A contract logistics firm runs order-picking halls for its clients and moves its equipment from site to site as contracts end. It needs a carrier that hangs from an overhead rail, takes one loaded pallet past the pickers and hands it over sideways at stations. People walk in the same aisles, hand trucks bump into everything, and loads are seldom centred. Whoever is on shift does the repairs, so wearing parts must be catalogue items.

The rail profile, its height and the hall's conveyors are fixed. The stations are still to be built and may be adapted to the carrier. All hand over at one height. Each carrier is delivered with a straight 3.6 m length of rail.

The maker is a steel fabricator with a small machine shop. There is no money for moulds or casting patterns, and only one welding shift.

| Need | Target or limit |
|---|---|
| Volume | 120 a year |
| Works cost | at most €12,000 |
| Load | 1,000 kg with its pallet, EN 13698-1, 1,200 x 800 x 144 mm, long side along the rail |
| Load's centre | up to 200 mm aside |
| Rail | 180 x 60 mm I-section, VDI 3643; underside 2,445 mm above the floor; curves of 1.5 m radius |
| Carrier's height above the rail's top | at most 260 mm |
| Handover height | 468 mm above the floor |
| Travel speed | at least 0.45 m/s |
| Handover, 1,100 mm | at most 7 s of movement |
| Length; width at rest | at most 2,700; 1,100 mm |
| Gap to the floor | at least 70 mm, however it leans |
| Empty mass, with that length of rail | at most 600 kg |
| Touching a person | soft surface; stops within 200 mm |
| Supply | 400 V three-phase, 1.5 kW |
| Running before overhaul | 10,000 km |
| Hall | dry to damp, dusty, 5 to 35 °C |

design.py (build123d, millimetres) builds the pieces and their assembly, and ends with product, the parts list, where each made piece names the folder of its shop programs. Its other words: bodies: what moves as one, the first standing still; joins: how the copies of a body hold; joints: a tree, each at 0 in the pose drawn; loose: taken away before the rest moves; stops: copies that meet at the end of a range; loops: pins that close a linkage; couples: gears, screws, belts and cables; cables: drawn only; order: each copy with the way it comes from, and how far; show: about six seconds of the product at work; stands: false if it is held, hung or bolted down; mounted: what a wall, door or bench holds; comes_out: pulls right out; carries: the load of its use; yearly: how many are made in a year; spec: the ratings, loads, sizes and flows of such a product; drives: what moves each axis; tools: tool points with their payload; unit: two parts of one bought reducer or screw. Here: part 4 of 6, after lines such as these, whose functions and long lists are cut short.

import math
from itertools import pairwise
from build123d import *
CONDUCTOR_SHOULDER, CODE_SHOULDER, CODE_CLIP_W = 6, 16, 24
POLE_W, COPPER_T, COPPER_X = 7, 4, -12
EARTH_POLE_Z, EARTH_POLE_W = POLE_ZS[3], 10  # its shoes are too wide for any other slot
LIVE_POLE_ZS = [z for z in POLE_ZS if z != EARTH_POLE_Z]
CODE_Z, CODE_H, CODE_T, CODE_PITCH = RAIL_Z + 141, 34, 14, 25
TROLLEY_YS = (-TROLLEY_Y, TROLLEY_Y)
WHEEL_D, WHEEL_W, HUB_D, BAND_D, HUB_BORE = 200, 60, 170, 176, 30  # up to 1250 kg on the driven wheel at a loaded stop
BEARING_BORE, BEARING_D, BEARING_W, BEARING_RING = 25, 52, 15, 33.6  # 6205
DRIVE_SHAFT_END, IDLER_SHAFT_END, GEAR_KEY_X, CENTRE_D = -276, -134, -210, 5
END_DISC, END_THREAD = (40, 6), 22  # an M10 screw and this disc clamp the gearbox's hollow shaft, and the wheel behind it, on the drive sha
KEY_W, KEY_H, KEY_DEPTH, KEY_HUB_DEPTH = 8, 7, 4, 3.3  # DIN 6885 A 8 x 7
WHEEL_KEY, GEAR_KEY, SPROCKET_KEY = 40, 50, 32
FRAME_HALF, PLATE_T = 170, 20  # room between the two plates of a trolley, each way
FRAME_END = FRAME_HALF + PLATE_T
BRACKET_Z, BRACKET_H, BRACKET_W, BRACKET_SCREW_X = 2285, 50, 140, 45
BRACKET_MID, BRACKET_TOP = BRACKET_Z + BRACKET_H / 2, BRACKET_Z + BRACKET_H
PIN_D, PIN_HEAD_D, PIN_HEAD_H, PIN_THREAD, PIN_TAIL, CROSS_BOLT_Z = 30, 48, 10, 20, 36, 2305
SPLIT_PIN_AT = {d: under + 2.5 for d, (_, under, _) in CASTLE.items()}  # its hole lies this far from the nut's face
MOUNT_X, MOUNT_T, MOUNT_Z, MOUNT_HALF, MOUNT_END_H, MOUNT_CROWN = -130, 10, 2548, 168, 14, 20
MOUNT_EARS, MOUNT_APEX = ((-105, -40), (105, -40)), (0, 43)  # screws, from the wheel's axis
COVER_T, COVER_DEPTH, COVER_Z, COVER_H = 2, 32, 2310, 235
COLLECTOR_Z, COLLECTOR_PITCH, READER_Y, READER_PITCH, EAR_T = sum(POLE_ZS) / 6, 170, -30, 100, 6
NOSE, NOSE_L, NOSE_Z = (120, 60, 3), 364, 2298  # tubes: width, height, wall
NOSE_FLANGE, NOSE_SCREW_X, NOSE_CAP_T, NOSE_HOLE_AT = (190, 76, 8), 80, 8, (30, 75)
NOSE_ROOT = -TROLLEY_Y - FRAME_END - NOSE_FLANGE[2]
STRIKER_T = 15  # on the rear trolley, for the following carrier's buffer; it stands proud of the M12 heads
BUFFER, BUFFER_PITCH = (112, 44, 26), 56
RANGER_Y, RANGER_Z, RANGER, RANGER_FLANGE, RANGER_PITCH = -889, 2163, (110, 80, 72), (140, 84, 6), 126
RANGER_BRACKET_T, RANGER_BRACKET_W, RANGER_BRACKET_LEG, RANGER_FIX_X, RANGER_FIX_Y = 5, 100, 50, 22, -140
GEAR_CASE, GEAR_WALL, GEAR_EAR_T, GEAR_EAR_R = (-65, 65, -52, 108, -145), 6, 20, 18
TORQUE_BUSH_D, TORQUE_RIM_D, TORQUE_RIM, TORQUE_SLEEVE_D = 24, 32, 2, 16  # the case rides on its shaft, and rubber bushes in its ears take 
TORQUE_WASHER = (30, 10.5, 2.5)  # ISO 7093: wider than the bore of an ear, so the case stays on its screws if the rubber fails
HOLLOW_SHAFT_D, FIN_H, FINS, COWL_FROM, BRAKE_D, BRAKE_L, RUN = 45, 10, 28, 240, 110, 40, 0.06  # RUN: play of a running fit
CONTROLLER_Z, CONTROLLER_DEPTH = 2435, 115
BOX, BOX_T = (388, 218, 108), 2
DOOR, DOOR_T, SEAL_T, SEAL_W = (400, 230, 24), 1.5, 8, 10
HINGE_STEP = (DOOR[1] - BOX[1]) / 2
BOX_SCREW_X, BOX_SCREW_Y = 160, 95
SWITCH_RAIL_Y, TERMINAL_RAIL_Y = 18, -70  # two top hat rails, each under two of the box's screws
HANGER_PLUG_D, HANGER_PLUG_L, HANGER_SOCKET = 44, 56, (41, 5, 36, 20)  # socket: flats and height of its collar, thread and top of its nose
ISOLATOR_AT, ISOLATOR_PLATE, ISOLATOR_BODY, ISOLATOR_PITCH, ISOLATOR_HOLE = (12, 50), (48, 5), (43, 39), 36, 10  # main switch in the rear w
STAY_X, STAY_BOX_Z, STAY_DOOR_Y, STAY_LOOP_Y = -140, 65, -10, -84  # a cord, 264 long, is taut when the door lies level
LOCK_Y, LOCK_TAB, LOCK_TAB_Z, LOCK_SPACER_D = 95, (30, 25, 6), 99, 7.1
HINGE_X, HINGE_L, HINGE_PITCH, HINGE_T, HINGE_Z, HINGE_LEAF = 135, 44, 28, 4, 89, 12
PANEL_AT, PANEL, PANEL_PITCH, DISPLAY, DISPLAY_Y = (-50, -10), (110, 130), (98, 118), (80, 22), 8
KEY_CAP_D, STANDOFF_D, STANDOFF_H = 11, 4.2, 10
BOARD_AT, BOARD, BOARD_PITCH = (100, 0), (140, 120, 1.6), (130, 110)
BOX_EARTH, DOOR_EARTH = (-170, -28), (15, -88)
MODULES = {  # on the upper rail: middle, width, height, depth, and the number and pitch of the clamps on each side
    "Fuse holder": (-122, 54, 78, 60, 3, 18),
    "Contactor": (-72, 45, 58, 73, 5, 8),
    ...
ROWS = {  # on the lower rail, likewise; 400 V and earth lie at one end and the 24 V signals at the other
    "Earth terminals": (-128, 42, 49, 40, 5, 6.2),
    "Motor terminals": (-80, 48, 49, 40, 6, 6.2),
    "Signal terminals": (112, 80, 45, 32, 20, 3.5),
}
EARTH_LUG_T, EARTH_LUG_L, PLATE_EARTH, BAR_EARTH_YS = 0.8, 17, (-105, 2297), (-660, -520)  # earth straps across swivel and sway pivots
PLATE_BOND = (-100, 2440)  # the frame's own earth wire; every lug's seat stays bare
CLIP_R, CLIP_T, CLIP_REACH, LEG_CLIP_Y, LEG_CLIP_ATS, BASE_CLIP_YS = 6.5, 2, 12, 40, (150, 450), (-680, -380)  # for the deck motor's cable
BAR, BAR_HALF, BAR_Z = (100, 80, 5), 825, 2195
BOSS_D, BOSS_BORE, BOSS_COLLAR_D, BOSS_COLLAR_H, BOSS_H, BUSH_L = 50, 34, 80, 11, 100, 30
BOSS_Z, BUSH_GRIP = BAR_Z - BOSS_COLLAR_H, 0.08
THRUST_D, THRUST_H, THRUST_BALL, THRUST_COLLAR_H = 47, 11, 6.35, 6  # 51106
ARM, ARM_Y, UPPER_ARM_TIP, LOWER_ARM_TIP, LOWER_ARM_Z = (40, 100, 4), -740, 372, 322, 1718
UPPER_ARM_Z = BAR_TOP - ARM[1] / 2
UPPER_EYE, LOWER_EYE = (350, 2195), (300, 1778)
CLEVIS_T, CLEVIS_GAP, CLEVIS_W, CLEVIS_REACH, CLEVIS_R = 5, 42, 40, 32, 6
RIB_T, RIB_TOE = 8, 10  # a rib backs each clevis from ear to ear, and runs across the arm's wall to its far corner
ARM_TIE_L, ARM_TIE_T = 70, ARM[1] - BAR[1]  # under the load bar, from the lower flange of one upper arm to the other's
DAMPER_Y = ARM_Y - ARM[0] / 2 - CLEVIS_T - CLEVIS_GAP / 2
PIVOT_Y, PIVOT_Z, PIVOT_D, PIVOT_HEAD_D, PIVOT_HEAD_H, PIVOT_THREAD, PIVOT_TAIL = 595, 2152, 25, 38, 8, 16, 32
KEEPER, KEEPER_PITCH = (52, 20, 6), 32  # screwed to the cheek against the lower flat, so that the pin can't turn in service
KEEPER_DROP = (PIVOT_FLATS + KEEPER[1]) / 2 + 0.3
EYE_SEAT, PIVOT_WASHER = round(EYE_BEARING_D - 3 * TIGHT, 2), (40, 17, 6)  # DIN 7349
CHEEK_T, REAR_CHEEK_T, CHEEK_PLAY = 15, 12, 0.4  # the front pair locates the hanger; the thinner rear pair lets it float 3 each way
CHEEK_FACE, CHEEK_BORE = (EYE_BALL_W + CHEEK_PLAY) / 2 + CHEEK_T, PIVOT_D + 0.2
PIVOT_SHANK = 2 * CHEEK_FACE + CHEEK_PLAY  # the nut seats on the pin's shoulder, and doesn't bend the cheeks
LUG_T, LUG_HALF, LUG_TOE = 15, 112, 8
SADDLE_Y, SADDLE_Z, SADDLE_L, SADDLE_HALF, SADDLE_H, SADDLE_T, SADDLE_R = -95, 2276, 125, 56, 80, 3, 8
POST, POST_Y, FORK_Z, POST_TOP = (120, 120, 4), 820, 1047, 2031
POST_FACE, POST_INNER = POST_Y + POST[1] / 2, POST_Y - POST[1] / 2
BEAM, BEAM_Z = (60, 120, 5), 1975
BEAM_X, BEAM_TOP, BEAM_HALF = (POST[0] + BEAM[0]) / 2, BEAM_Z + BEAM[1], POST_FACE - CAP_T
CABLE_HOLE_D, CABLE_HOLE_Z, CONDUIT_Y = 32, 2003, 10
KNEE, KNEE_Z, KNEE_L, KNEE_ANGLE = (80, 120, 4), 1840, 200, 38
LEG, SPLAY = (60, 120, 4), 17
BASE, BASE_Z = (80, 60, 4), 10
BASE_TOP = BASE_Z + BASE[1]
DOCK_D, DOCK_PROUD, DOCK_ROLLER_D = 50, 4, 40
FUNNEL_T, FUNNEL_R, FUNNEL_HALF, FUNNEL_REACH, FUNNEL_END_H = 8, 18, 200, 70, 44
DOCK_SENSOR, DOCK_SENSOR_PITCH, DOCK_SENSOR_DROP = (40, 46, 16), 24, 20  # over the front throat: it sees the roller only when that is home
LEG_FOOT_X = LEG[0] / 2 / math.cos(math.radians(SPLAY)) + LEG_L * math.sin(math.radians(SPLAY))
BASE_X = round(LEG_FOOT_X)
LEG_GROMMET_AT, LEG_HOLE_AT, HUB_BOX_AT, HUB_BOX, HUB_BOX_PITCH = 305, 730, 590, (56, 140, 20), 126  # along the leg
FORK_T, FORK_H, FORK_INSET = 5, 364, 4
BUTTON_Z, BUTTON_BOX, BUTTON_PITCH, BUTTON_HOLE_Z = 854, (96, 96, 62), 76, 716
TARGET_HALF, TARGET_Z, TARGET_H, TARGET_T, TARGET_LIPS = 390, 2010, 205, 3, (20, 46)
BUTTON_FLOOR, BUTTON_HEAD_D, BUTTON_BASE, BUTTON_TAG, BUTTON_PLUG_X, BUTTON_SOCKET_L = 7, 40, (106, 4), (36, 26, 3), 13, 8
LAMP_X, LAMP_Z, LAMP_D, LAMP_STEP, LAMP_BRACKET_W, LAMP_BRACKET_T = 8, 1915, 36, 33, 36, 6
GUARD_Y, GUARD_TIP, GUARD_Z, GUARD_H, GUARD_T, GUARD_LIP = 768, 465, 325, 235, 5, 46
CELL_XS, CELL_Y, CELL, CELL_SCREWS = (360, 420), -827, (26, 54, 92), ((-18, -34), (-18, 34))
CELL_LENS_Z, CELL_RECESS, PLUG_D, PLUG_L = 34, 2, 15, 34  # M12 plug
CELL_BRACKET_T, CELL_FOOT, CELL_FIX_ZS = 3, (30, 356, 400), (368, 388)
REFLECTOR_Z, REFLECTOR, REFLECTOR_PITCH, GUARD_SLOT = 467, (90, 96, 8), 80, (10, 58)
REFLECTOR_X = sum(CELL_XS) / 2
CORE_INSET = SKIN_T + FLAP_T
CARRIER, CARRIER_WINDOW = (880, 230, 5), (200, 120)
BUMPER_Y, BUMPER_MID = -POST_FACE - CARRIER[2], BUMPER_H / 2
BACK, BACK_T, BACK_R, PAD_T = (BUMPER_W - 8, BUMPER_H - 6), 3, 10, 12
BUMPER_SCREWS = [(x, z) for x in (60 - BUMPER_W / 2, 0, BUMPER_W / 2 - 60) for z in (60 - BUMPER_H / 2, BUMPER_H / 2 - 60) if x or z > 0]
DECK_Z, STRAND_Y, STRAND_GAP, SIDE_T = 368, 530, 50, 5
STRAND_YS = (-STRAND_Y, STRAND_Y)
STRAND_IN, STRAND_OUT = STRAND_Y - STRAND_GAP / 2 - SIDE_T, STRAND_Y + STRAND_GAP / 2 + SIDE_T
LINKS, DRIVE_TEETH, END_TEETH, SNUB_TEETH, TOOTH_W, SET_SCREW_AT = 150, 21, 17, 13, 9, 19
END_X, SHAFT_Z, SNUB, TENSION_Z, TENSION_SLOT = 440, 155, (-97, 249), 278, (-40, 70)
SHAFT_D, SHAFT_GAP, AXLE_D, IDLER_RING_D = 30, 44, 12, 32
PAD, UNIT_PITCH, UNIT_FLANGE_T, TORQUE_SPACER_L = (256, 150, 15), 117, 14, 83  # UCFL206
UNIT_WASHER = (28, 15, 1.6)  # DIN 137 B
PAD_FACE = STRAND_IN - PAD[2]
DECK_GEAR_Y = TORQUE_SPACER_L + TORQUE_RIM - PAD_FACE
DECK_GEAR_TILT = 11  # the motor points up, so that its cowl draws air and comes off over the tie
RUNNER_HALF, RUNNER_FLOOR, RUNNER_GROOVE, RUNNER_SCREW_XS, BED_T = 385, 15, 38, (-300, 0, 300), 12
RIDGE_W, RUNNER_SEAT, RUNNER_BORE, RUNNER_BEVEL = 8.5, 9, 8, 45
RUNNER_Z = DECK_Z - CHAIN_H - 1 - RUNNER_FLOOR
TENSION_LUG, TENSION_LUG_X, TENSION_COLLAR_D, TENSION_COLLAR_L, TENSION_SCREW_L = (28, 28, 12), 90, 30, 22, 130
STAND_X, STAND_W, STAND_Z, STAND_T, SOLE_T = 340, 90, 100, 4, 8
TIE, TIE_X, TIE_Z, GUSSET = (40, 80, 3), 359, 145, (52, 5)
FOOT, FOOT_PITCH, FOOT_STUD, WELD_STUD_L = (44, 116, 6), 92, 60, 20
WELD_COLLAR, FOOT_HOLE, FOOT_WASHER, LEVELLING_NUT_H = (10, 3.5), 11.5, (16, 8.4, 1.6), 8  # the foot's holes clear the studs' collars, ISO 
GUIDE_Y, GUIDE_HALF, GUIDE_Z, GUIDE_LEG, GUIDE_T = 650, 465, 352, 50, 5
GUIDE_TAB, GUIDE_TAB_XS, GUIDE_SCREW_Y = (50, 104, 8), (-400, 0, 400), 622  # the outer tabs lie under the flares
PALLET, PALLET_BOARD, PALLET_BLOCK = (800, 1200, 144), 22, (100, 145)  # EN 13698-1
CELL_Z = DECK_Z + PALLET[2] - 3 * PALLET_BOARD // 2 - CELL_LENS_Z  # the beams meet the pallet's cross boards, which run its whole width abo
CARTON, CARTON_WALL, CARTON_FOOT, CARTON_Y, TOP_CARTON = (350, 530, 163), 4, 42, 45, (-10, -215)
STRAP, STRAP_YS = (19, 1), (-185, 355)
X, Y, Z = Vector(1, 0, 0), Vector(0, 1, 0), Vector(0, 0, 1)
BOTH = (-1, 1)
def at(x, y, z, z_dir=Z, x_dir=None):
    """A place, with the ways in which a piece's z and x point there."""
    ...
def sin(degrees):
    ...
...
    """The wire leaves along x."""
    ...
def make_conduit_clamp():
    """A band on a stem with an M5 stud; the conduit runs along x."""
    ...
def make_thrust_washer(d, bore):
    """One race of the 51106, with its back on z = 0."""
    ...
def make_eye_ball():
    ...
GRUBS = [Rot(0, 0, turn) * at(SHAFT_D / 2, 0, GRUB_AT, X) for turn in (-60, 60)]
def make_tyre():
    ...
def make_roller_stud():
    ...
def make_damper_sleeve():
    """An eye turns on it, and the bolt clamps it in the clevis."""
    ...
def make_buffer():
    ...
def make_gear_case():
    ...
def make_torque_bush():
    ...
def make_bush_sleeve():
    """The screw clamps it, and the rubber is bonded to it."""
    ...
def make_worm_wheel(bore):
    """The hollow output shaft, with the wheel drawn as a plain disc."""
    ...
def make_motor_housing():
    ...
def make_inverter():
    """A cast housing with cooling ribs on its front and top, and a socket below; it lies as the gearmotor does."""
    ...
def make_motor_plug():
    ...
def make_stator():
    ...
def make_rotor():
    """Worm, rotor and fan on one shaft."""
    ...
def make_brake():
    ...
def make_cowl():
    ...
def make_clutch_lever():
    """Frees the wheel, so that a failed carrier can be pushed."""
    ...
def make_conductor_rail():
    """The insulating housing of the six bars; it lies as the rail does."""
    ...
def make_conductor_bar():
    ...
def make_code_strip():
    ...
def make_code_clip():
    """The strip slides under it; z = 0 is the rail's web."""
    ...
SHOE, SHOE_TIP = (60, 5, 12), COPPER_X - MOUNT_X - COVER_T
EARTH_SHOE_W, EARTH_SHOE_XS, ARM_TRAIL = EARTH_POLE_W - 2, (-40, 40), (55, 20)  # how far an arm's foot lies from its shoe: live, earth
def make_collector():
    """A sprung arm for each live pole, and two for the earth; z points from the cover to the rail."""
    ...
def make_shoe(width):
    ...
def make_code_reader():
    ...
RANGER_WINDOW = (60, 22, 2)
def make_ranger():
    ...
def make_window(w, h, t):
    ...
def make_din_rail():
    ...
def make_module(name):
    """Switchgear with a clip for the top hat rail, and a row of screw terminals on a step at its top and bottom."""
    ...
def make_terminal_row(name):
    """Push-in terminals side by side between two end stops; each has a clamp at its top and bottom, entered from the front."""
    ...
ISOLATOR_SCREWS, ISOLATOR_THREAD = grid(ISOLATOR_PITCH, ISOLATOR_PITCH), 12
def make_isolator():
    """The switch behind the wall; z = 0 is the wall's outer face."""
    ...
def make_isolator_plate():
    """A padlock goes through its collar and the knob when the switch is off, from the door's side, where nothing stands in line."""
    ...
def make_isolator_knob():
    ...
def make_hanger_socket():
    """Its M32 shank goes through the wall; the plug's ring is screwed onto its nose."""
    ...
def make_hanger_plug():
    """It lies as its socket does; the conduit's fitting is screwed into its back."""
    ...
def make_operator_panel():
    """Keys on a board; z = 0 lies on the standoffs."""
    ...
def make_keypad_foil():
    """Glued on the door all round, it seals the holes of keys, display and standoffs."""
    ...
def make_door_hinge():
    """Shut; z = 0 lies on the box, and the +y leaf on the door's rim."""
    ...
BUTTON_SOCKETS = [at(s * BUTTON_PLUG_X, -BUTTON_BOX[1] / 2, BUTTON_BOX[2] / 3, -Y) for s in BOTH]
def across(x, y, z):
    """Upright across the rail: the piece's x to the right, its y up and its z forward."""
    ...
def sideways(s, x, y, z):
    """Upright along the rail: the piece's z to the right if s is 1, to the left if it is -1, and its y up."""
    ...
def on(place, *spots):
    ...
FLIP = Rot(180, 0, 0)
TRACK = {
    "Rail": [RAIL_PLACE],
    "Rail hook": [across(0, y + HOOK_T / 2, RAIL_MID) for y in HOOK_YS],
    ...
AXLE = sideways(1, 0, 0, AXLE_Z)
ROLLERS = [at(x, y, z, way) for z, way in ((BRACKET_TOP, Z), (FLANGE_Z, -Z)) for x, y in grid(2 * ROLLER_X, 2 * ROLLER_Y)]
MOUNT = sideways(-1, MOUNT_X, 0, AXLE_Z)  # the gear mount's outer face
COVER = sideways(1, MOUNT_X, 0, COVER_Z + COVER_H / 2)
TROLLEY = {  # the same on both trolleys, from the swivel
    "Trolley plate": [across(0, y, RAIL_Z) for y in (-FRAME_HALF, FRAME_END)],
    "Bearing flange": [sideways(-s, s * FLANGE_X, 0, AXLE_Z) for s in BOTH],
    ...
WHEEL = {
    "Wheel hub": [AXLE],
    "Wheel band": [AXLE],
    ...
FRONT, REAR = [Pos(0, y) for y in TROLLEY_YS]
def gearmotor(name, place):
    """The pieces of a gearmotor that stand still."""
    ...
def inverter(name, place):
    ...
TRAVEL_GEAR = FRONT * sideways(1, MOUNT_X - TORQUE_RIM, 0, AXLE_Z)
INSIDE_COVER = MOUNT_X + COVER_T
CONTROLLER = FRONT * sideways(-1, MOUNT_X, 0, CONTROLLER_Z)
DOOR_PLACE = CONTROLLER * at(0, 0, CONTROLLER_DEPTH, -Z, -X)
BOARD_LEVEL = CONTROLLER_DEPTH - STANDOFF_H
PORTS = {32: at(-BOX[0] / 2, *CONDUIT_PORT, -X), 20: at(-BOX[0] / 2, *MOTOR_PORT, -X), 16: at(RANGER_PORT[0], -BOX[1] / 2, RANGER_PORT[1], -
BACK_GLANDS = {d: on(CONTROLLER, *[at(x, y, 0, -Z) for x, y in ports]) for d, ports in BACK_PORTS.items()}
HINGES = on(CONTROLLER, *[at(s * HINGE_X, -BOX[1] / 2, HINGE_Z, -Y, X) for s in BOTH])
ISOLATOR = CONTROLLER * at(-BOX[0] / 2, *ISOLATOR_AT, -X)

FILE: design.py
STAY_STUDS = [CONTROLLER * at(STAY_X, BOX[1] / 2, STAY_BOX_Z, -Y, Z), DOOR_PLACE * Pos(-STAY_X, STAY_DOOR_Y) * Rot(0, 0, -90)]
EARTH_STUDS = [CONTROLLER * Pos(*BOX_EARTH), DOOR_PLACE * Pos(-DOOR_EARTH[0], DOOR_EARTH[1]) * Rot(0, 0, 180)]
EARTH_LUGS, STAY_EYES = [[stud * Pos(0, 0, t) for stud, t in zip(studs, (BOX_T, DOOR_T))] for studs in (EARTH_STUDS, STAY_STUDS)]
PLATE_LUG = FRONT * at(PLATE_EARTH[0], FRAME_END, PLATE_EARTH[1], Y, -X)
FRAME_LUG = FRONT * at(PLATE_BOND[0], FRAME_HALF, PLATE_BOND[1], -Y, Z)
RANGER_PLACE, NOSE_PLACE = across(0, RANGER_Y, RANGER_Z), across(0, NOSE_ROOT, NOSE_Z)
DRIVE_TROLLEY = {
    **gearmotor("Travel", TRAVEL_GEAR),
    **inverter("Travel", TRAVEL_GEAR),
    "Clutch lever": [TRAVEL_GEAR],
    "Gear washer": on(FRONT * MOUNT, *[(x, y, GEAR_EAR_T + 2 * TORQUE_RIM) for x, y in MOUNT_EARS]),
    "Gear screw": on(FRONT * MOUNT, *[(x, y, GEAR_EAR_T + 2 * TORQUE_RIM + TORQUE_WASHER[2]) for x, y in MOUNT_EARS]),
    "Drive cover": [FRONT * COVER],
    "Collector": [FRONT * sideways(1, INSIDE_COVER, 0, COLLECTOR_Z)],
    "Collector shoe": [FRONT * sideways(1, COPPER_X, 0, z) for z in LIVE_POLE_ZS],
    "Earth shoe": [FRONT * sideways(1, COPPER_X, y, EARTH_POLE_Z) for y in EARTH_SHOE_XS],
    "Code reader": [FRONT * sideways(1, INSIDE_COVER, READER_Y, CODE_Z)],
    "Reader window": [FRONT * sideways(1, INSIDE_COVER + 84, READER_Y, CODE_Z)],
    "Pickup stud": [FRONT * at(MOUNT_X, y, z, X) for y, z in PICKUP_STUDS],
    "Pickup nut": [FRONT * at(INSIDE_COVER + EAR_T, y, z, X) for y, z in PICKUP_STUDS],
    "Box nut": on(CONTROLLER, *[at(x, y, -COVER_T, -Z) for x, y in BOX_SCREWS]),
    "Controller box": [CONTROLLER],
    "Box screw": on(CONTROLLER, *[(x, y, BOX_T + (y != BOX_SCREW_Y)) for x, y in BOX_SCREWS]),
    "Feed gland": BACK_GLANDS[20],
    "Feed gland locknut": [gland * at(0, 0, -BOX_T, -Z) for gland in BACK_GLANDS[20]],
    "Signal gland": BACK_GLANDS[16],
    "Signal gland locknut": [gland * at(0, 0, -BOX_T, -Z) for gland in BACK_GLANDS[16]],
    "Top hat rail": on(CONTROLLER, (0, SWITCH_RAIL_Y, BOX_T), (0, TERMINAL_RAIL_Y, BOX_T)),
    **{name: on(CONTROLLER, (x, SWITCH_RAIL_Y, BOX_T)) for name, (x, *_) in MODULES.items()},
    **{name: on(CONTROLLER, (x, TERMINAL_RAIL_Y, BOX_T)) for name, (x, *_) in ROWS.items()},
    "Isolator": [ISOLATOR],
    "Isolator plate": [ISOLATOR],
    "Isolator screw": on(ISOLATOR, *[(x, y, ISOLATOR_PLATE[1] / 2) for x, y in ISOLATOR_SCREWS]),
    "Hanger socket": on(CONTROLLER, PORTS[32]),
    "Hanger plug": on(CONTROLLER, PORTS[32]),
    "Conduit fitting": on(CONTROLLER * PORTS[32], (0, 0, HANGER_PLUG_L)),
    "Conduit locknut": on(CONTROLLER * PORTS[32], at(0, 0, -BOX_T, -Z)),
    "Motor gland": on(CONTROLLER, PORTS[20]),
    "Motor gland locknut": on(CONTROLLER * PORTS[20], at(0, 0, -BOX_T, -Z)),
    "Sensor gland": on(CONTROLLER, PORTS[16]),
    "Sensor gland locknut": on(CONTROLLER * PORTS[16], at(0, 0, -BOX_T, -Z)),
    "Lock tab": on(CONTROLLER, (0, BOX[1] / 2 - BOX_T, LOCK_TAB_Z)),
    "Controller door": [DOOR_PLACE],
    "Door seal": on(DOOR_PLACE, (0, 0, DOOR_T)),
    "Lock spacer": on(DOOR_PLACE, (0, LOCK_Y)),
    "Lock screw": on(CONTROLLER, (0, LOCK_Y, CONTROLLER_DEPTH)),
    "Door hinge": HINGES,
    "Box hinge stud": [hinge * Pos(s * HINGE_PITCH / 2, -HINGE_LEAF, -BOX_T) for hinge in HINGES for s in BOTH],
    "Door hinge stud": [hinge * Pos(s * HINGE_PITCH / 2, HINGE_LEAF, HINGE_STEP - DOOR_T) for hinge in HINGES for s in BOTH],
    "Hinge nut": [hinge * Pos(x, y, HINGE_T + (y > 0) * HINGE_STEP) for hinge in HINGES for x, y in grid(HINGE_PITCH, 2 * HINGE_LEAF)],
    "Stay stud": STAY_STUDS,
    "Stay eye": STAY_EYES,
    "Stay nut": [eye * Pos(0, 0, EARTH_LUG_T) for eye in STAY_EYES],
    "Earth stud": EARTH_STUDS,
    "Earth lug": EARTH_LUGS,
    "Earth nut": [lug * Pos(0, 0, EARTH_LUG_T) for lug in EARTH_LUGS],
    "Trolley earth lug": [PLATE_LUG],
    "Trolley earth screw": on(PLATE_LUG, (0, 0, EARTH_LUG_T)),
    "Frame earth lug": [FRAME_LUG],
    "Frame earth screw": on(FRAME_LUG, (0, 0, EARTH_LUG_T)),
    "Standoff": on(DOOR_PLACE, *[(-x, y) for x, y in STANDOFFS]),
    "Operator panel": on(CONTROLLER, (*PANEL_AT, BOARD_LEVEL)),
    "Display": on(CONTROLLER, (PANEL_AT[0], PANEL_AT[1] + DISPLAY_Y, BOARD_LEVEL)),
    "Keypad foil": on(CONTROLLER, (*PANEL_AT, CONTROLLER_DEPTH)),
    "Control board": on(DOOR_PLACE, (-BOARD_AT[0], BOARD_AT[1], STANDOFF_H)),
    "Board screw": on(DOOR_PLACE, *[(-x, y, STANDOFF_H + BOARD[2]) for x, y in STANDOFFS]),
    "Nose flange": on(NOSE_PLACE, (0, 0, -NOSE_FLANGE[2])),
    "Nose tube": [NOSE_PLACE],
    "Nose cap": on(NOSE_PLACE, (0, 0, NOSE_L)),
    "Nose screw": on(NOSE_PLACE, *[(s * NOSE_SCREW_X, BRACKET_MID - NOSE_Z) for s in BOTH]),
    "Nose grommet": on(NOSE_PLACE, at(-NOSE[0] / 2, 0, NOSE_HOLE_AT[0], -X), at(0, -NOSE[1] / 2, NOSE_HOLE_AT[1], -Y)),
    "Buffer": on(NOSE_PLACE, (0, 0, NOSE_L + NOSE_CAP_T)),
    "Buffer screw": on(NOSE_PLACE, *[(s * BUFFER_PITCH / 2, 0, NOSE_L + NOSE_CAP_T + 10) for s in BOTH]),
    "Ranger bracket": [Pos(0, RANGER_Y + RANGER_BRACKET_T, BRACKET_Z)],
    "Ranger bolt": [FRONT * at(s * RANGER_FIX_X, RANGER_FIX_Y, BRACKET_Z - RANGER_BRACKET_T, -Z) for s in BOTH],
    "Distance sensor": [RANGER_PLACE],
    "Sensor window": on(RANGER_PLACE, (0, 0, RANGER_FLANGE[2] + RANGER[2] - RANGER_WINDOW[2])),
    "Ranger screw": on(RANGER_PLACE, *[(x, y, RANGER_FLANGE[2]) for x, y in grid(RANGER_PITCH, RANGER_FLANGE[1] - 16)]),
}
STRIKER = REAR * at(0, FRAME_END, NOSE_Z, Y, -X)
IDLER_TROLLEY = {
    "Idler cover": [REAR * COVER],
    "Mount screw": on(REAR * MOUNT, *MOUNT_EARS),
    "Striker": [STRIKER],
    "Striker screw": on(STRIKER, *[(s * NOSE_SCREW_X, BRACKET_MID - NOSE_Z, STRIKER_T) for s in BOTH]),
}
DRIVE_WHEEL = {
    "Drive shaft": [FRONT * AXLE],
    "Travel gear key": on(FRONT * AXLE, at(BEARING_BORE / 2 - KEY_DEPTH, 0, GEAR_KEY_X, X, Z)),
    "Travel worm wheel": [TRAVEL_GEAR],
    "Gear spacer": on(TRAVEL_GEAR, (0, 0, 0)),
    "End disc": on(TRAVEL_GEAR, at(0, 0, GEAR_CASE[4], -Z)),
    "End screw": on(TRAVEL_GEAR, at(0, 0, GEAR_CASE[4] - END_DISC[1], -Z)),
}

PIVOT_YS = (-PIVOT_Y, PIVOT_Y)
UPPER_EYES, LOWER_EYES = [[Vector(s * x, DAMPER_Y, z) for s in BOTH] for x, z in (UPPER_EYE, LOWER_EYE)]
DAMPERS = [at(*upper, lower - upper, Y.cross(lower - upper)) for upper, lower in zip(UPPER_EYES, LOWER_EYES)]
EYE_NUT, EYE_BOLT = [at(0, s * (CLEVIS_GAP / 2 + CLEVIS_T), 0, s * Y) for s in BOTH]
BAR_LUGS = [at(-BAR[0] / 2, y, BAR_Z + BAR[1] / 2, -X, way) for y, way in zip(BAR_EARTH_YS, (-Z, Y))]
KEEPERS = [across(0, y - CHEEK_FACE, PIVOT_Z - KEEPER_DROP) for y in PIVOT_YS]
PIVOT_NUTS = [at(0, y - CHEEK_FACE + PIVOT_SHANK + PIVOT_WASHER[2], PIVOT_Z, Y, Z) for y in PIVOT_YS]
SADDLE = sideways(-1, -BAR[0] / 2, SADDLE_Y, SADDLE_Z)
LOAD_BAR = {
    "Load bar": [across(0, 0, BAR_Z + BAR[1] / 2)],
    "Bar cap": [at(0, s * BAR_HALF, BAR_Z + BAR[1] / 2, s * Y) for s in BOTH],
    "Swivel boss": [Pos(0, y, BOSS_Z) for y in TROLLEY_YS],
    "Boss screw": [at(u, y + v, BOSS_Z, -Z) for y in TROLLEY_YS for u, v in BOSS_SCREWS],
    "Swivel bush": [Pos(0, y, z) for y in TROLLEY_YS for z in (BOSS_Z, BOSS_Z + BOSS_H - BUSH_L)],
    "Thrust housing washer": [at(0, y, BOSS_Z, -Z) for y in TROLLEY_YS],
    "Upper arm": [sideways(s, s * BAR[0] / 2, ARM_Y, UPPER_ARM_Z) for s in BOTH],
    "Upper arm cap": [sideways(s, s * UPPER_ARM_TIP, ARM_Y, UPPER_ARM_Z) for s in BOTH],
    "Upper clevis": [at(*eye, -Z, -X) for eye in UPPER_EYES],
    "Upper clevis rib": [at(eye.X + RIB_T / 2, eye.Y, eye.Z, -X, Y) for eye in UPPER_EYES],
    "Arm tie": [Pos(0, ARM_Y - ARM[0] / 2, BAR_Z - ARM_TIE_T)],
    "Upper damper sleeve": [across(*eye) for eye in UPPER_EYES],
    "Upper damper bolt": [Pos(eye) * EYE_BOLT for eye in UPPER_EYES],
    "Upper damper nut": [Pos(eye) * EYE_NUT for eye in UPPER_EYES],
    "Bar earth lug": BAR_LUGS,
    "Bar earth screw": [lug * Pos(0, 0, EARTH_LUG_T) for lug in BAR_LUGS],
    "Pivot cheek": [at(0, s * (CHEEK_FACE - CHEEK_T) - PIVOT_Y, PIVOT_Z, s * Y, -s * X) for s in BOTH],
    "Rear pivot cheek": [at(0, s * (CHEEK_FACE - REAR_CHEEK_T) + PIVOT_Y, PIVOT_Z, s * Y, -s * X) for s in BOTH],
    "Pivot pin": [across(0, y - CHEEK_FACE, PIVOT_Z) for y in PIVOT_YS],
    "Pivot bearing ball": [across(0, y, PIVOT_Z) for y in PIVOT_YS],
    "Pivot washer": [at(0, y - CHEEK_FACE + PIVOT_SHANK, PIVOT_Z, Y) for y in PIVOT_YS],
    "Pivot nut": PIVOT_NUTS,
    "Pivot split pin": [nut * at(0, 0, SPLIT_PIN_AT[PIVOT_THREAD], Y, -X) for nut in PIVOT_NUTS],
    "Pin keeper": KEEPERS,
    "Keeper screw": [keeper * Pos(s * KEEPER_PITCH / 2, 0, KEEPER[2]) for keeper in KEEPERS for s in BOTH],
    "Saddle": [SADDLE],
    "Saddle end": on(SADDLE, (0, 0, SADDLE_L)),
    "Conduit clamp": on(SADDLE, SADDLE_CLAMP),
}


def leg(s, y):
    return at(s * LEG_FOOT_X, y, BASE_TOP, Vector(-s * sin(SPLAY), 0, cos(SPLAY)), Vector(s * cos(SPLAY), 0, sin(SPLAY)))


BEAM_MID, BASE_MID = BEAM_Z + BEAM[1] / 2, BASE_Z + BASE[1] / 2
FRONT_LEGS = [leg(s, -POST_Y) for s in BOTH]
BUTTON_PLACE = across(0, -POST_FACE - FORK_T, BUTTON_Z)
DISTRIBUTOR = FRONT_LEGS[1] * at(-LEG[0] / 2, 0, HUB_BOX_AT, -X, Y)
CELLS = [Pos(s * x, CELL_Y, CELL_Z) for s in BOTH for x in CELL_XS]
LAMP = at(LAMP_X, CONDUIT_Y, LAMP_Z, -Z)
BUMPER, CUSHION = across(0, BUMPER_Y, BUMPER_MID), Pos(0, BUMPER_Y, BUMPER_MID)
RETAINERS = [at(0, y + s * LUG_T / 2, PIVOT_Z, s * Y, s * X) for y in PIVOT_YS for s in BOTH]
FUNNELS = [at(0, s * (POST_FACE - BASE[0] - FUNNEL_REACH), BASE_MID - FUNNEL_END_H / 2, Z, s * X) for s in BOTH]
DOCK_SENSOR_PLACE = FUNNELS[0] * at(0, 0, DOCK_SENSOR_Z, -Y, X)
FRONT_GUARD, REAR_GUARD = Pos(0, -GUARD_Y, GUARD_Z), at(0, GUARD_Y, GUARD_Z, Z, -X)
FEET = grid(2 * STAND_X, 2 * STRAND_Y)
FOOT_STUDS = [Pos(x, y + s * FOOT_PITCH / 2, BASE_TOP) for x, y in FEET for s in BOTH]
BEAM_LUG = at(-BEAM_X, BAR_EARTH_YS[1], BEAM_TOP, Z, Y)
CLIPS = [*on(FRONT_LEGS[1], *[at(-LEG[0] / 2, LEG_CLIP_Y, z, -X, -Y) for z in LEG_CLIP_ATS[::-1]]), *[at(BASE_X - BASE[0] / 2, y, BASE_MID, -X, Z) for y in BASE_CLIP_YS]]
HANGER = {
    "Base tube": [at(s * BASE_X, 0, BASE_MID, -s * Y, s * X) for s in BOTH],
    "Base cap": [at(x, y, BASE_MID, y * Y) for x, y in grid(2 * BASE_X, 2 * BEAM_HALF)],
    "Cross tube": [sideways(-s, 0, s * (POST_FACE - BASE[0] / 2), BASE_MID) for s in BOTH],
    "Docking funnel": FUNNELS,
    "Docking seat": [Pos(x, y, BASE_Z - DOCK_PROUD) for x, y in grid(2 * BASE_X, 2 * STRAND_Y)],
    "Dock sensor": [DOCK_SENSOR_PLACE],
    "Dock sensor screw": on(DOCK_SENSOR_PLACE, *[(s * DOCK_SENSOR_PITCH / 2, 0, DOCK_SENSOR[2]) for s in BOTH]),
    "Front leg": FRONT_LEGS,
    "Rear leg": [leg(s, POST_Y) for s in BOTH],
    "Button plate": [across(0, -POST_FACE, FORK_Z)],
    "Fork plate": [across(0, y, FORK_Z) for y in (FORK_T - POST_INNER, POST_INNER, POST_FACE + FORK_T)],
    "Post": [Pos(0, s * POST_Y, FORK_Z) for s in BOTH],
    "Post plug": [Pos(0, s * POST_Y, POST_TOP) for s in BOTH],
    "Post grommet": [at(POST[2] - POST[0] / 2, -POST_Y, CABLE_HOLE_Z, X)],
    "Knee": [at(0, s * POST_INNER, KNEE_Z, Vector(0, -s * sin(KNEE_ANGLE), cos(KNEE_ANGLE)), Vector(0, s * cos(KNEE_ANGLE), sin(KNEE_ANGLE))) for s in BOTH],
    "Cable beam": [across(-BEAM_X, 0, BEAM_MID)],
    "Plain beam": [across(BEAM_X, 0, BEAM_MID)],
    "Beam cap": [at(x, y, BEAM_MID, y * Y) for x, y in grid(2 * BEAM_X, 2 * BEAM_HALF)],
    "Pivot lug": [across(0, y + LUG_T / 2, PIVOT_Z) for y in PIVOT_YS],
    "Pivot bearing ring": LOAD_BAR["Pivot bearing ball"],
    "Pivot retainer": RETAINERS,
    "Retainer screw": [screw for place in RETAINERS for screw in on(place, *RETAINER_SCREWS)],
    "Lower arm": [sideways(1, 0, ARM_Y, LOWER_ARM_Z)],
    "Lower arm cap": [sideways(s, s * LOWER_ARM_TIP, ARM_Y, LOWER_ARM_Z) for s in BOTH],
    "Lower clevis": [Pos(eye) for eye in LOWER_EYES],
    "Lower clevis rib": [at(eye.X - RIB_T / 2, eye.Y, eye.Z, X, Y) for eye in LOWER_EYES],
    "Lower damper sleeve": [across(*eye) for eye in LOWER_EYES],
    "Lower damper bolt": [Pos(eye) * EYE_BOLT for eye in LOWER_EYES],
    "Lower damper nut": [Pos(eye) * EYE_NUT for eye in LOWER_EYES],
    "Beam earth lug": [BEAM_LUG],
    "Beam earth screw": on(BEAM_LUG, (0, 0, EARTH_LUG_T)),
    "Target": [Pos(0, POST_FACE + TARGET_T, TARGET_Z)],
    "Beam fitting": [Pos(-BEAM_X, CONDUIT_Y, BEAM_TOP)],
    "Lamp grommet": [at(BEAM[0] / 2 - BEAM_X, CONDUIT_Y, CABLE_HOLE_Z, X)],
    "Lamp bracket": [Pos(LAMP_X, CONDUIT_Y, LAMP_Z)],
    "Lamp base": [LAMP],
    "Lamp nut": [Pos(LAMP_X, CONDUIT_Y, LAMP_Z + LAMP_BRACKET_T)],
    **{f"{colour} lamp": on(LAMP, (0, 0, k * LAMP_STEP)) for k, colour in enumerate(("Green", "Amber", "Red"), 1)},
    "Lamp cap": on(LAMP, (0, 0, 4 * LAMP_STEP)),
    "Button box": [BUTTON_PLACE],
    "Stop button": on(BUTTON_PLACE, (0, 0, BUTTON_BOX[2])),
    "Reset button": on(BUTTON_PLACE, at(BUTTON_BOX[0] / 2, 0, BUTTON_BOX[2] / 3, X)),
    "Button plug": [BUTTON_PLACE * socket * Pos(0, 0, BUTTON_SOCKET_L) for socket in BUTTON_SOCKETS],
    "Button screw": on(BUTTON_PLACE, *[(x, y, BUTTON_FLOOR) for x, y in grid(BUTTON_PITCH, BUTTON_PITCH)]),
    "Fork grommet": on(BUTTON_PLACE, (0, BUTTON_HOLE_Z - BUTTON_Z)),
    "Leg grommet": [place * at(s * LEG[0] / 2, 0, LEG_GROMMET_AT, s * X) for place in FRONT_LEGS for s in BOTH],
    "Trunk grommet": on(FRONT_LEGS[1], at(-LEG[0] / 2, 0, LEG_HOLE_AT, -X)),
    "Cable clip": CLIPS,
    "Clip screw": [clip * Pos(CLIP_REACH, 0, CLIP_T) for clip in CLIPS],
    "Distributor": [DISTRIBUTOR],
    "Distributor screw": on(DISTRIBUTOR, *[(0, s * HUB_BOX_PITCH / 2, HUB_BOX[2]) for s in BOTH]),
    "Left cell guard": [FRONT_GUARD],
    "Right cell guard": [FRONT_GUARD],
    "Left reflector guard": [REAR_GUARD],
    "Right reflector guard": [REAR_GUARD],
    "Cell bracket": CELLS,
    "Cell bracket screw": [at(s * x, -GUARD_Y, z, Y) for s in BOTH for x in CELL_XS for z in CELL_FIX_ZS],
    "Cell bracket nut": [at(s * x, -GUARD_Y - GUARD_T - CELL_BRACKET_T, z, -Y) for s in BOTH for x in CELL_XS for z in CELL_FIX_ZS],
    "Cell nut": [cell * at(-CELL[0] / 2 - CELL_BRACKET_T, y, z, -X) for cell in CELLS for y, z in CELL_SCREWS],
    "Photocell": CELLS,
    "Cell plug": [cell * at(0, 0, -CELL[2] / 2, -Z) for cell in CELLS],
    "Cell screw": [cell * at(CELL[0] / 2 - CELL_RECESS, y, z, X) for cell in CELLS for y, z in CELL_SCREWS],
    "Reflector": [at(s * REFLECTOR_X, GUARD_Y + GUARD_T, REFLECTOR_Z, Y) for s in BOTH],
    "Reflector screw": [at(x, GUARD_Y, z, -Y) for x, z in grid(2 * REFLECTOR_X, REFLECTOR_PITCH, 0, REFLECTOR_Z)],
    "Bumper carrier": on(BUMPER, (0, 0, -CARRIER[2])),
    "Bumper back": [BUMPER],
    "Bumper nut": on(BUMPER, *[(x, y, BACK_T) for x, y in BUMPER_SCREWS]),
    "Bumper screw": on(BUMPER, *[at(x, y, -CARRIER[2], -Z) for x, y in BUMPER_SCREWS]),
    "Switching strip": [CUSHION],
    "Bumper pad": on(BUMPER, (0, 0, BACK_T)),
    "Flank pad": [CUSHION * flank(s).location * Pos(0, 0, z) for s, z in zip(BOTH, (CORE_INSET, -CORE_SIDE))],
    **dict.fromkeys(("Bumper core", "Bumper skin", "Left skin side", "Right skin side", "Left piping", "Right piping"), [CUSHION]),
    "Levelling foot": [Pos(x, y, BASE_TOP) for x, y in FEET],
    "Foot stud": FOOT_STUDS,
    "Foot washer": [stud * Pos(0, 0, FOOT[2]) for stud in FOOT_STUDS],
    "Foot nut": [stud * Pos(0, 0, FOOT[2] + FOOT_WASHER[2]) for stud in FOOT_STUDS],
    "Levelling nut": [at(x, y, STAND_Z - SOLE_T, -Z) for x, y in FEET],
    "Stand nut": [Pos(x, y, STAND_Z) for x, y in FEET],
}

WHEELS_OF_CHAIN = [Pos(centre) * Rot(0, 0, gap) for (centre, _, _), gap in zip(chain_wheels(TENSION_X), chain_pins()[1])]
END_IDLERS, SNUB_IDLERS = [[across(0, y, 0) * WHEELS_OF_CHAIN[k] for y in STRAND_YS for k in pair] for pair in ((0, 4), (1, 3))]
SHAFT = across(0, 0, 0) * WHEELS_OF_CHAIN[2]
SPROCKETS = on(SHAFT, Pos(0, 0, STRAND_Y) * FLIP, (0, 0, -STRAND_Y))
DECK_GEAR = across(0, DECK_GEAR_Y, SHAFT_Z) * Rot(0, 0, DECK_GEAR_TILT)
UNITS = [at(0, s * PAD_FACE, SHAFT_Z, -s * Y) for s in BOTH]
STRAND_HALF = STRAND_GAP / 2 + SIDE_T
FIXED_AXLES = [(x, y, z) for y in STRAND_YS for x, z in ((END_X, END_Z), SNUB, (-END_X, END_Z))]
TENSIONERS = [(y + s * STRAND_HALF, s) for y in STRAND_YS for s in BOTH]  # the face of a side plate, and the way it looks
DECK = {
    "Side plate": [across(0, y + face, SHAFT_Z) for y in STRAND_YS for face in (-STRAND_GAP / 2, STRAND_HALF)],
    "Runner bed": [Pos(0, y, RUNNER_Z) for y in STRAND_YS],
    "Bearing pad": [across(0, y, SHAFT_Z) for y in (-PAD_FACE, STRAND_IN)],
    "Stand": [at(x, s * STRAND_IN, STAND_Z, Z, s * X) for x, s in grid(2 * STAND_X, 2)],
    "Sole": [Pos(x, y, STAND_Z - SOLE_T) for x, y in FEET],
    "Tie": [across(s * TIE_X, 0, TIE_Z) for s in BOTH],
    "Gusset": [sideways(-s, x + s * GUSSET[1] / 2, s * STRAND_IN, TIE_Z + TIE[1] / 2) for x, s in grid(2 * TIE_X, 2)],
    "Tension lug": [at(TENSION_LUG_X, y + s * TENSION_LUG[0] / 2, TENSION_Z, X) for y, s in TENSIONERS],
    "Guide tab": [at(x, s * STRAND_OUT, GUIDE_Z - GUIDE_TAB[2], Z, s * X) for s in BOTH for x in GUIDE_TAB_XS],
    "Guide foot": [at(0, s * GUIDE_Y, GUIDE_Z, Z, s * X) for s in BOTH],
    "Pallet guide": [at(0, s * GUIDE_Y, GUIDE_Z + GUIDE_T, Z, s * X) for s in BOTH],
    "Guide screw": [Pos(x, s * GUIDE_SCREW_Y, GUIDE_Z + GUIDE_T) for s in BOTH for x in GUIDE_TAB_XS],
    "Runner": [Pos(0, y, RUNNER_Z) for y in STRAND_YS],
    "Runner screw": [Pos(x, y, RUNNER_Z + RUNNER_SEAT) for y in STRAND_YS for x in RUNNER_SCREW_XS],
    "Chain": [across(0, y, 0) for y in STRAND_YS],
    "End idler sleeve": END_IDLERS,
    "Snub idler sleeve": SNUB_IDLERS,
    "Axle bolt": [at(x, y - STRAND_HALF, z, -Y) for x, y, z in FIXED_AXLES],
    "Axle nut": [at(x, y + STRAND_HALF, z, Y) for x, y, z in FIXED_AXLES],
    "Tension collar": [at(TENSION_X, y, TENSION_Z, s * Y) for y, s in TENSIONERS],
    "Tension axle": [at(TENSION_X, y - STRAND_HALF - TENSION_COLLAR_L, TENSION_Z, -Y) for y in STRAND_YS],
    "Tension axle nut": [at(TENSION_X, y + STRAND_HALF + TENSION_COLLAR_L, TENSION_Z, Y) for y in STRAND_YS],
    "Tension screw": [at(TENSION_X + TENSION_COLLAR_D / 2 + TENSION_SCREW_L, y + s * TENSION_LUG[0] / 2, TENSION_Z, X) for y, s in TENSIONERS],
    "Tension nut": [at(TENSION_LUG_X + TENSION_LUG[2], y + s * TENSION_LUG[0] / 2, TENSION_Z, X, Z) for y, s in TENSIONERS],
    "Shaft bearing housing": UNITS,
    "Shaft bearing washer": [unit * Pos(s * UNIT_PITCH / 2, 0, UNIT_FLANGE_T) for unit in UNITS for s in BOTH],
    "Shaft bearing bolt": [unit * Pos(s * UNIT_PITCH / 2, 0, UNIT_FLANGE_T + UNIT_WASHER[2]) for unit in UNITS for s in BOTH],
    **gearmotor("Deck", DECK_GEAR),
    **inverter("Deck", DECK_GEAR),
    "Torque spacer": on(DECK_GEAR, *[(x, y, TORQUE_RIM) for x, y in MOUNT_EARS]),
    "Torque washer": on(DECK_GEAR, *[at(x, y, -GEAR_EAR_T - TORQUE_RIM, -Z) for x, y in MOUNT_EARS]),
    "Torque screw": on(DECK_GEAR, *[at(x, y, -GEAR_EAR_T - TORQUE_RIM - TORQUE_WASHER[2], -Z) for x, y in MOUNT_EARS]),
}

DECK_SHAFT = {
    "Deck shaft": [SHAFT],
    "Drive sprocket": SPROCKETS,
    "Sprocket key": on(SHAFT, *[at(SHAFT_D / 2 - KEY_DEPTH, 0, -y, X, Z) for y, _ in DECK_KEYS[::2]]),
    "Set screw": [sprocket * at(SHAFT_D / 2 - KEY_DEPTH + KEY_H + 10, 0, SET_SCREW_AT, X) for sprocket in SPROCKETS],
    "Deck gear key": on(SHAFT, at(SHAFT_D / 2 - KEY_DEPTH, 0, -DECK_KEYS[1][0], X, Z)),
    "Deck worm wheel": on(SHAFT, (0, 0, -DECK_GEAR_Y)),
    "Shaft bearing ring": UNITS,
    "Grub screw": [unit * grub * Pos(0, 0, 5) for unit in UNITS for grub in GRUBS],
}

PALLET_TOP = DECK_Z + PALLET[2]
LOAD = {
    "Pallet": [Pos(0, 0, DECK_Z)],
    "Batten": [Pos(0, CARTON_Y + k * (CARTON[1] - PALLET_BLOCK[0]), PALLET_TOP) for k in (-1, 0, 1)],
    "Carton": [Pos(x, y, PALLET_TOP + CARTON_FOOT + k * CARTON[2]) for k in (0, 1) for x, y in grid(*CARTON[:2], 0, CARTON_Y)] + [Pos(*TOP_CARTON, PALLET_TOP + CARTON_FOOT + 2 * CARTON[2])],
    "Front strap": [Pos(0, STRAP_YS[0], PALLET_TOP)],
    "Rear strap": [Pos(0, STRAP_YS[1], PALLET_TOP)],
}

PLACES = {
    **TRACK, **DRIVE_TROLLEY, **IDLER_TROLLEY, **DRIVE_WHEEL, **LOAD_BAR, **HANGER, **DECK, **DECK_SHAFT, **LOAD,
    **{name: on(FRONT, *places) + on(REAR, *places) for name, places in {**TROLLEY, **WHEEL, "Guide roller": ROLLERS}.items()},
    "Idler shaft": [REAR * AXLE], "Travel rotor": [TRAVEL_GEAR], "Deck rotor": [DECK_GEAR], "Isolator knob": [ISOLATOR],
    "Thrust balls": [Pos(0, y, BOSS_Z - THRUST_H / 2) for y in TROLLEY_YS],
    "Damper rod": DAMPERS, "Damper tube": DAMPERS, "End idler": END_IDLERS, "Snub idler": SNUB_IDLERS,
}


def placed(name, piece):
    return [place * piece for place in PLACES[name]]


if __name__ == "__main__":
    gear_case, motor_housing, stator, rotor, brake, cowl = make_gear_case(), make_motor_housing(), make_stator(), make_rotor(), make_brake(), make_cowl()
    assembly = Compound(children=[
        *placed("Rail", make_rail()),  # Rail
        *placed("Rail hook", make_rail_hook()),  # Rail hook
        *placed("Hook foot", make_hook_foot()),  # Hook foot
        *placed("Clamp plate", make_clamp_plate()),  # Clamp plate
        *placed("Hook screw", make_cap_screw(8, 30)),  # Hook screw
        *placed("Conductor rail", make_conductor_rail()),  # Conductor rail
        *placed("Conductor bar", make_conductor_bar()),  # Conductor bar
        *placed("Code strip", make_code_strip()),  # Code strip
        *placed("Rail screw", make_shoulder_screw(CONDUCTOR_SHOULDER)),  # Rail screw
        *placed("Code clip", make_code_clip()),  # Code clip
        *placed("Code clip screw", make_shoulder_screw(CODE_SHOULDER)),  # Code clip screw
        *placed("Trolley plate", make_trolley_plate()),  # Trolley plate
        *placed("Bearing flange", make_bearing_flange()),  # Bearing flange
        *placed("Wheel bearing outer ring", make_ring(BEARING_D, BEARING_RING + RUN, BEARING_W)),  # Wheel bearing outer ring
        *placed("Lower bracket", make_lower_bracket()),  # Lower bracket
        *placed("Dowel", make_dowel()),  # Dowel
        *placed("Flange screw", make_cap_screw(10, 40)),  # Flange screw
        *placed("Bracket screw", make_cap_screw(12, 45)),  # Bracket screw
        *placed("Roller stud", make_roller_stud()),  # Roller stud
        *placed("Suspension pin", make_suspension_pin()),  # Suspension pin
        *placed("Cross bolt", make_hex_bolt(10, 160)),  # Cross bolt
        *placed("Cross bolt nut", make_lock_nut(10)),  # Cross bolt nut
        *placed("Thrust shaft washer", make_thrust_washer(THRUST_D - 0.2, PIN_D)),  # Thrust shaft washer
        *placed("Thrust collar", make_thrust_collar()),  # Thrust collar
        *placed("Swivel nut", make_castle_nut(PIN_THREAD)),  # Swivel nut
        *placed("Split pin", make_split_pin(PIN_THREAD)),  # Split pin
        *placed("Gear mount", make_gear_mount()),  # Gear mount
        *placed("Mount spacer", make_mount_spacer()),  # Mount spacer
        *placed("Apex screw", make_countersunk_screw(10, 80)),  # Apex screw
        *placed("Cover screw", make_cap_screw(6, 12)),  # Cover screw
        *placed("Wheel hub", make_wheel_hub()),  # Wheel hub
        *placed("Wheel band", make_ring(BAND_D, HUB_D, WHEEL_W, -WHEEL_W / 2)),  # Wheel band
        *placed("Wheel tyre", make_tyre()),  # Wheel tyre
        *placed("Wheel key", make_key(WHEEL_KEY)),  # Wheel key
        *placed("Wheel spacer", make_wheel_spacer()),  # Wheel spacer
        *placed("Wheel bearing inner ring", make_ring(BEARING_RING, BEARING_BORE, BEARING_W)),  # Wheel bearing inner ring
        *placed("Drive shaft", make_drive_shaft()),  # Drive shaft
        *placed("Travel gear key", make_key(GEAR_KEY)),  # Travel gear key
        *placed("Travel worm wheel", make_worm_wheel(BEARING_BORE)),  # Travel worm wheel
        *placed("Gear spacer", make_gear_spacer()),  # Gear spacer
        *placed("End disc", make_end_disc()),  # End disc
        *placed("End screw", make_cap_screw(10, 25)),  # End screw
        *placed("Travel gear case", gear_case),  # Travel gear case
        *placed("Travel motor housing", motor_housing),  # Travel motor housing
        *placed("Travel stator", stator),  # Travel stator
        *placed("Travel brake", brake),  # Travel brake
        *placed("Travel cowl", cowl),  # Travel cowl
        *placed("Travel torque bush", make_torque_bush()),  # Travel torque bush
        *placed("Travel bush sleeve", make_bush_sleeve()),  # Travel bush sleeve
        *placed("Travel inverter", make_inverter()),  # Travel inverter
        *placed("Travel inverter screw", make_cap_screw(5, 45)),  # Travel inverter screw
        *placed("Travel motor plug", make_motor_plug()),  # Travel motor plug
        *placed("Clutch lever", make_clutch_lever()),  # Clutch lever
        *placed("Gear washer", make_ring(*TORQUE_WASHER)),  # Gear washer
        *placed("Gear screw", make_cap_screw(10, 110)),  # Gear screw
        *placed("Drive cover", make_drive_cover()),  # Drive cover
        *placed("Collector", make_collector()),  # Collector
        *placed("Collector shoe", make_shoe(SHOE[1])),  # Collector shoe
        *placed("Earth shoe", make_shoe(EARTH_SHOE_W)),  # Earth shoe
        *placed("Code reader", make_code_reader()),  # Code reader
        *placed("Reader window", make_window(49, 15, 1)),  # Reader window
        *placed("Pickup stud", make_stud(5, 16)),  # Pickup stud
        *placed("Pickup nut", make_lock_nut(5)),  # Pickup nut
        *placed("Box nut", make_clinch_nut(5)),  # Box nut
        *placed("Controller box", make_controller_box()),  # Controller box
        *placed("Box screw", make_cap_screw(5, 8)),  # Box screw
        *placed("Feed gland", make_gland(20)),  # Feed gland
        *placed("Feed gland locknut", make_gland_nut(20)),  # Feed gland locknut
        *placed("Signal gland", make_gland(16)),  # Signal gland
        *placed("Signal gland locknut", make_gland_nut(16)),  # Signal gland locknut
        *placed("Top hat rail", make_din_rail()),  # Top hat rail
        *placed("Earth terminals", make_terminal_row("Earth terminals")),  # Earth terminals
        *placed("Motor terminals", make_terminal_row("Motor terminals")),  # Motor terminals
        *placed("Signal terminals", make_terminal_row("Signal terminals")),  # Signal terminals
        *placed("Fuse holder", make_module("Fuse holder")),  # Fuse holder
        *placed("Contactor", make_module("Contactor")),  # Contactor
        *placed("Power supply", make_module("Power supply")),  # Power supply
        *placed("Safety relay", make_module("Safety relay")),  # Safety relay
        *placed("Bus modem", make_module("Bus modem")),  # Bus modem
        *placed("Isolator", make_isolator()),  # Isolator
        *placed("Isolator plate", make_isolator_plate()),  # Isolator plate
        *placed("Isolator knob", make_isolator_knob()),  # Isolator knob
        *placed("Isolator screw", make_button_screw(4, 12)),  # Isolator screw
        *placed("Hanger socket", make_hanger_socket()),  # Hanger socket
        *placed("Hanger plug", make_hanger_plug()),  # Hanger plug
        *placed("Conduit fitting", make_gland(32)),  # Conduit fitting
        *placed("Conduit locknut", make_gland_nut(32)),  # Conduit locknut
        *placed("Motor gland", make_gland(20)),  # Motor gland
        *placed("Motor gland locknut", make_gland_nut(20)),  # Motor gland locknut
        *placed("Sensor gland", make_gland(16)),  # Sensor gland
        *placed("Sensor gland locknut", make_gland_nut(16)),  # Sensor gland locknut
        *placed("Lock tab", make_lock_tab()),  # Lock tab
        *placed("Controller door", make_controller_door()),  # Controller door
        *placed("Door seal", make_door_seal()),  # Door seal
        *placed("Lock spacer", make_ring(LOCK_SPACER_D, 5.1, CONTROLLER_DEPTH - LOCK_TAB_Z - LOCK_TAB[2])),  # Lock spacer
        *placed("Lock screw", make_button_screw(5, 16)),  # Lock screw
        *placed("Door hinge", make_door_hinge()),  # Door hinge
        *placed("Box hinge stud", make_stud(3, 10)),  # Box hinge stud
        *placed("Door hinge stud", make_stud(3, 10)),  # Door hinge stud
        *placed("Hinge nut", make_lock_nut(3)),  # Hinge nut
        *placed("Stay stud", make_stud(5, 16)),  # Stay stud
        *placed("Stay eye", make_earth_lug()),  # Stay eye
        *placed("Stay nut", make_lock_nut(5)),  # Stay nut
        *placed("Earth stud", make_stud(5, 16)),  # Earth stud
        *placed("Earth lug", make_earth_lug()),  # Earth lug
        *placed("Earth nut", make_lock_nut(5)),  # Earth nut
        *placed("Trolley earth lug", make_earth_lug()),  # Trolley earth lug
        *placed("Trolley earth screw", make_cap_screw(5, 8)),  # Trolley earth screw
        *placed("Frame earth lug", make_earth_lug()),  # Frame earth lug
        *placed("Frame earth screw", make_cap_screw(5, 8)),  # Frame earth screw
        *placed("Standoff", make_ring(STANDOFF_D, 3, STANDOFF_H)),  # Standoff
        *placed("Operator panel", make_operator_panel()),  # Operator panel
        *placed("Display", make_window(*DISPLAY, STANDOFF_H)),  # Display
        *placed("Keypad foil", make_keypad_foil()),  # Keypad foil
        *placed("Control board", make_control_board()),  # Control board
        *placed("Board screw", make_button_screw(3, 6)),  # Board screw
        *placed("Nose flange", make_nose_flange()),  # Nose flange
        *placed("Nose tube", make_nose_tube()),  # Nose tube
        *placed("Nose cap", make_nose_cap()),  # Nose cap
        *placed("Nose screw", make_cap_screw(8, 20)),  # Nose screw
        *placed("Nose grommet", make_grommet(NOSE[2])),  # Nose grommet
        *placed("Buffer", make_buffer()),  # Buffer
        *placed("Buffer screw", make_cap_screw(8, 20)),  # Buffer screw
        *placed("Ranger bracket", make_ranger_bracket()),  # Ranger bracket
        *placed("Ranger bolt", make_hex_bolt(8, 20)),  # Ranger bolt
        *placed("Distance sensor", make_ranger()),  # Distance sensor
        *placed("Sensor window", make_window(*RANGER_WINDOW)),  # Sensor window
        *placed("Ranger screw", make_cap_screw(5, 12)),  # Ranger screw
        *placed("Idler cover", make_idler_cover()),  # Idler cover
        *placed("Mount screw", make_cap_screw(10, 80)),  # Mount screw
        *placed("Striker", make_striker()),  # Striker
        *placed("Striker screw", make_cap_screw(8, 30)),  # Striker screw
        *placed("Load bar", make_load_bar()),  # Load bar
        *placed("Bar cap", make_bar_cap()),  # Bar cap
        *placed("Swivel boss", make_swivel_boss()),  # Swivel boss
        *placed("Boss screw", make_cap_screw(6, 16)),  # Boss screw
        *placed("Swivel bush", make_ring(BOSS_BORE + BUSH_GRIP, PIN_D, BUSH_L)),  # Swivel bush
        *placed("Thrust housing washer", make_thrust_washer(THRUST_D, PIN_D + 2)),  # Thrust housing washer
        *placed("Upper arm", make_upper_arm()),  # Upper arm
        *placed("Upper arm cap", make_arm_cap()),  # Upper arm cap
        *placed("Upper clevis", make_clevis()),  # Upper clevis
        *placed("Upper clevis rib", make_upper_clevis_rib()),  # Upper clevis rib
        *placed("Arm tie", make_arm_tie()),  # Arm tie
        *placed("Upper damper sleeve", make_damper_sleeve()),  # Upper damper sleeve
        *placed("Upper damper bolt", make_cap_screw(10, 65)),  # Upper damper bolt
        *placed("Upper damper nut", make_lock_nut(10)),  # Upper damper nut
        *placed("Bar earth lug", make_earth_lug()),  # Bar earth lug
        *placed("Bar earth screw", make_cap_screw(5, 8)),  # Bar earth screw
        *placed("Pivot cheek", make_pivot_cheek()),  # Pivot cheek
        *placed("Rear pivot cheek", make_rear_pivot_cheek()),  # Rear pivot cheek
        *placed("Pivot pin", make_pivot_pin()),  # Pivot pin
        *placed("Pivot bearing ball", make_eye_ball()),  # Pivot bearing ball
        *placed("Pivot washer", make_ring(*PIVOT_WASHER)),  # Pivot washer
        *placed("Pivot nut", make_castle_nut(PIVOT_THREAD)),  # Pivot nut
        *placed("Pivot split pin", make_split_pin(PIVOT_THREAD)),  # Pivot split pin
        *placed("Pin keeper", make_pin_keeper()),  # Pin keeper
        *placed("Keeper screw", make_cap_screw(6, 16)),  # Keeper screw
        *placed("Saddle", make_saddle()),  # Saddle
        *placed("Saddle end", make_saddle_end()),  # Saddle end
        *placed("Conduit clamp", make_conduit_clamp()),  # Conduit clamp
        *placed("Base tube", make_base_tube()),  # Base tube
        *placed("Base cap", make_base_cap()),  # Base cap
        *placed("Cross tube", make_cross_tube()),  # Cross tube
        *placed("Docking seat", make_docking_seat()),  # Docking seat
        *placed("Docking funnel", make_docking_funnel()),  # Docking funnel
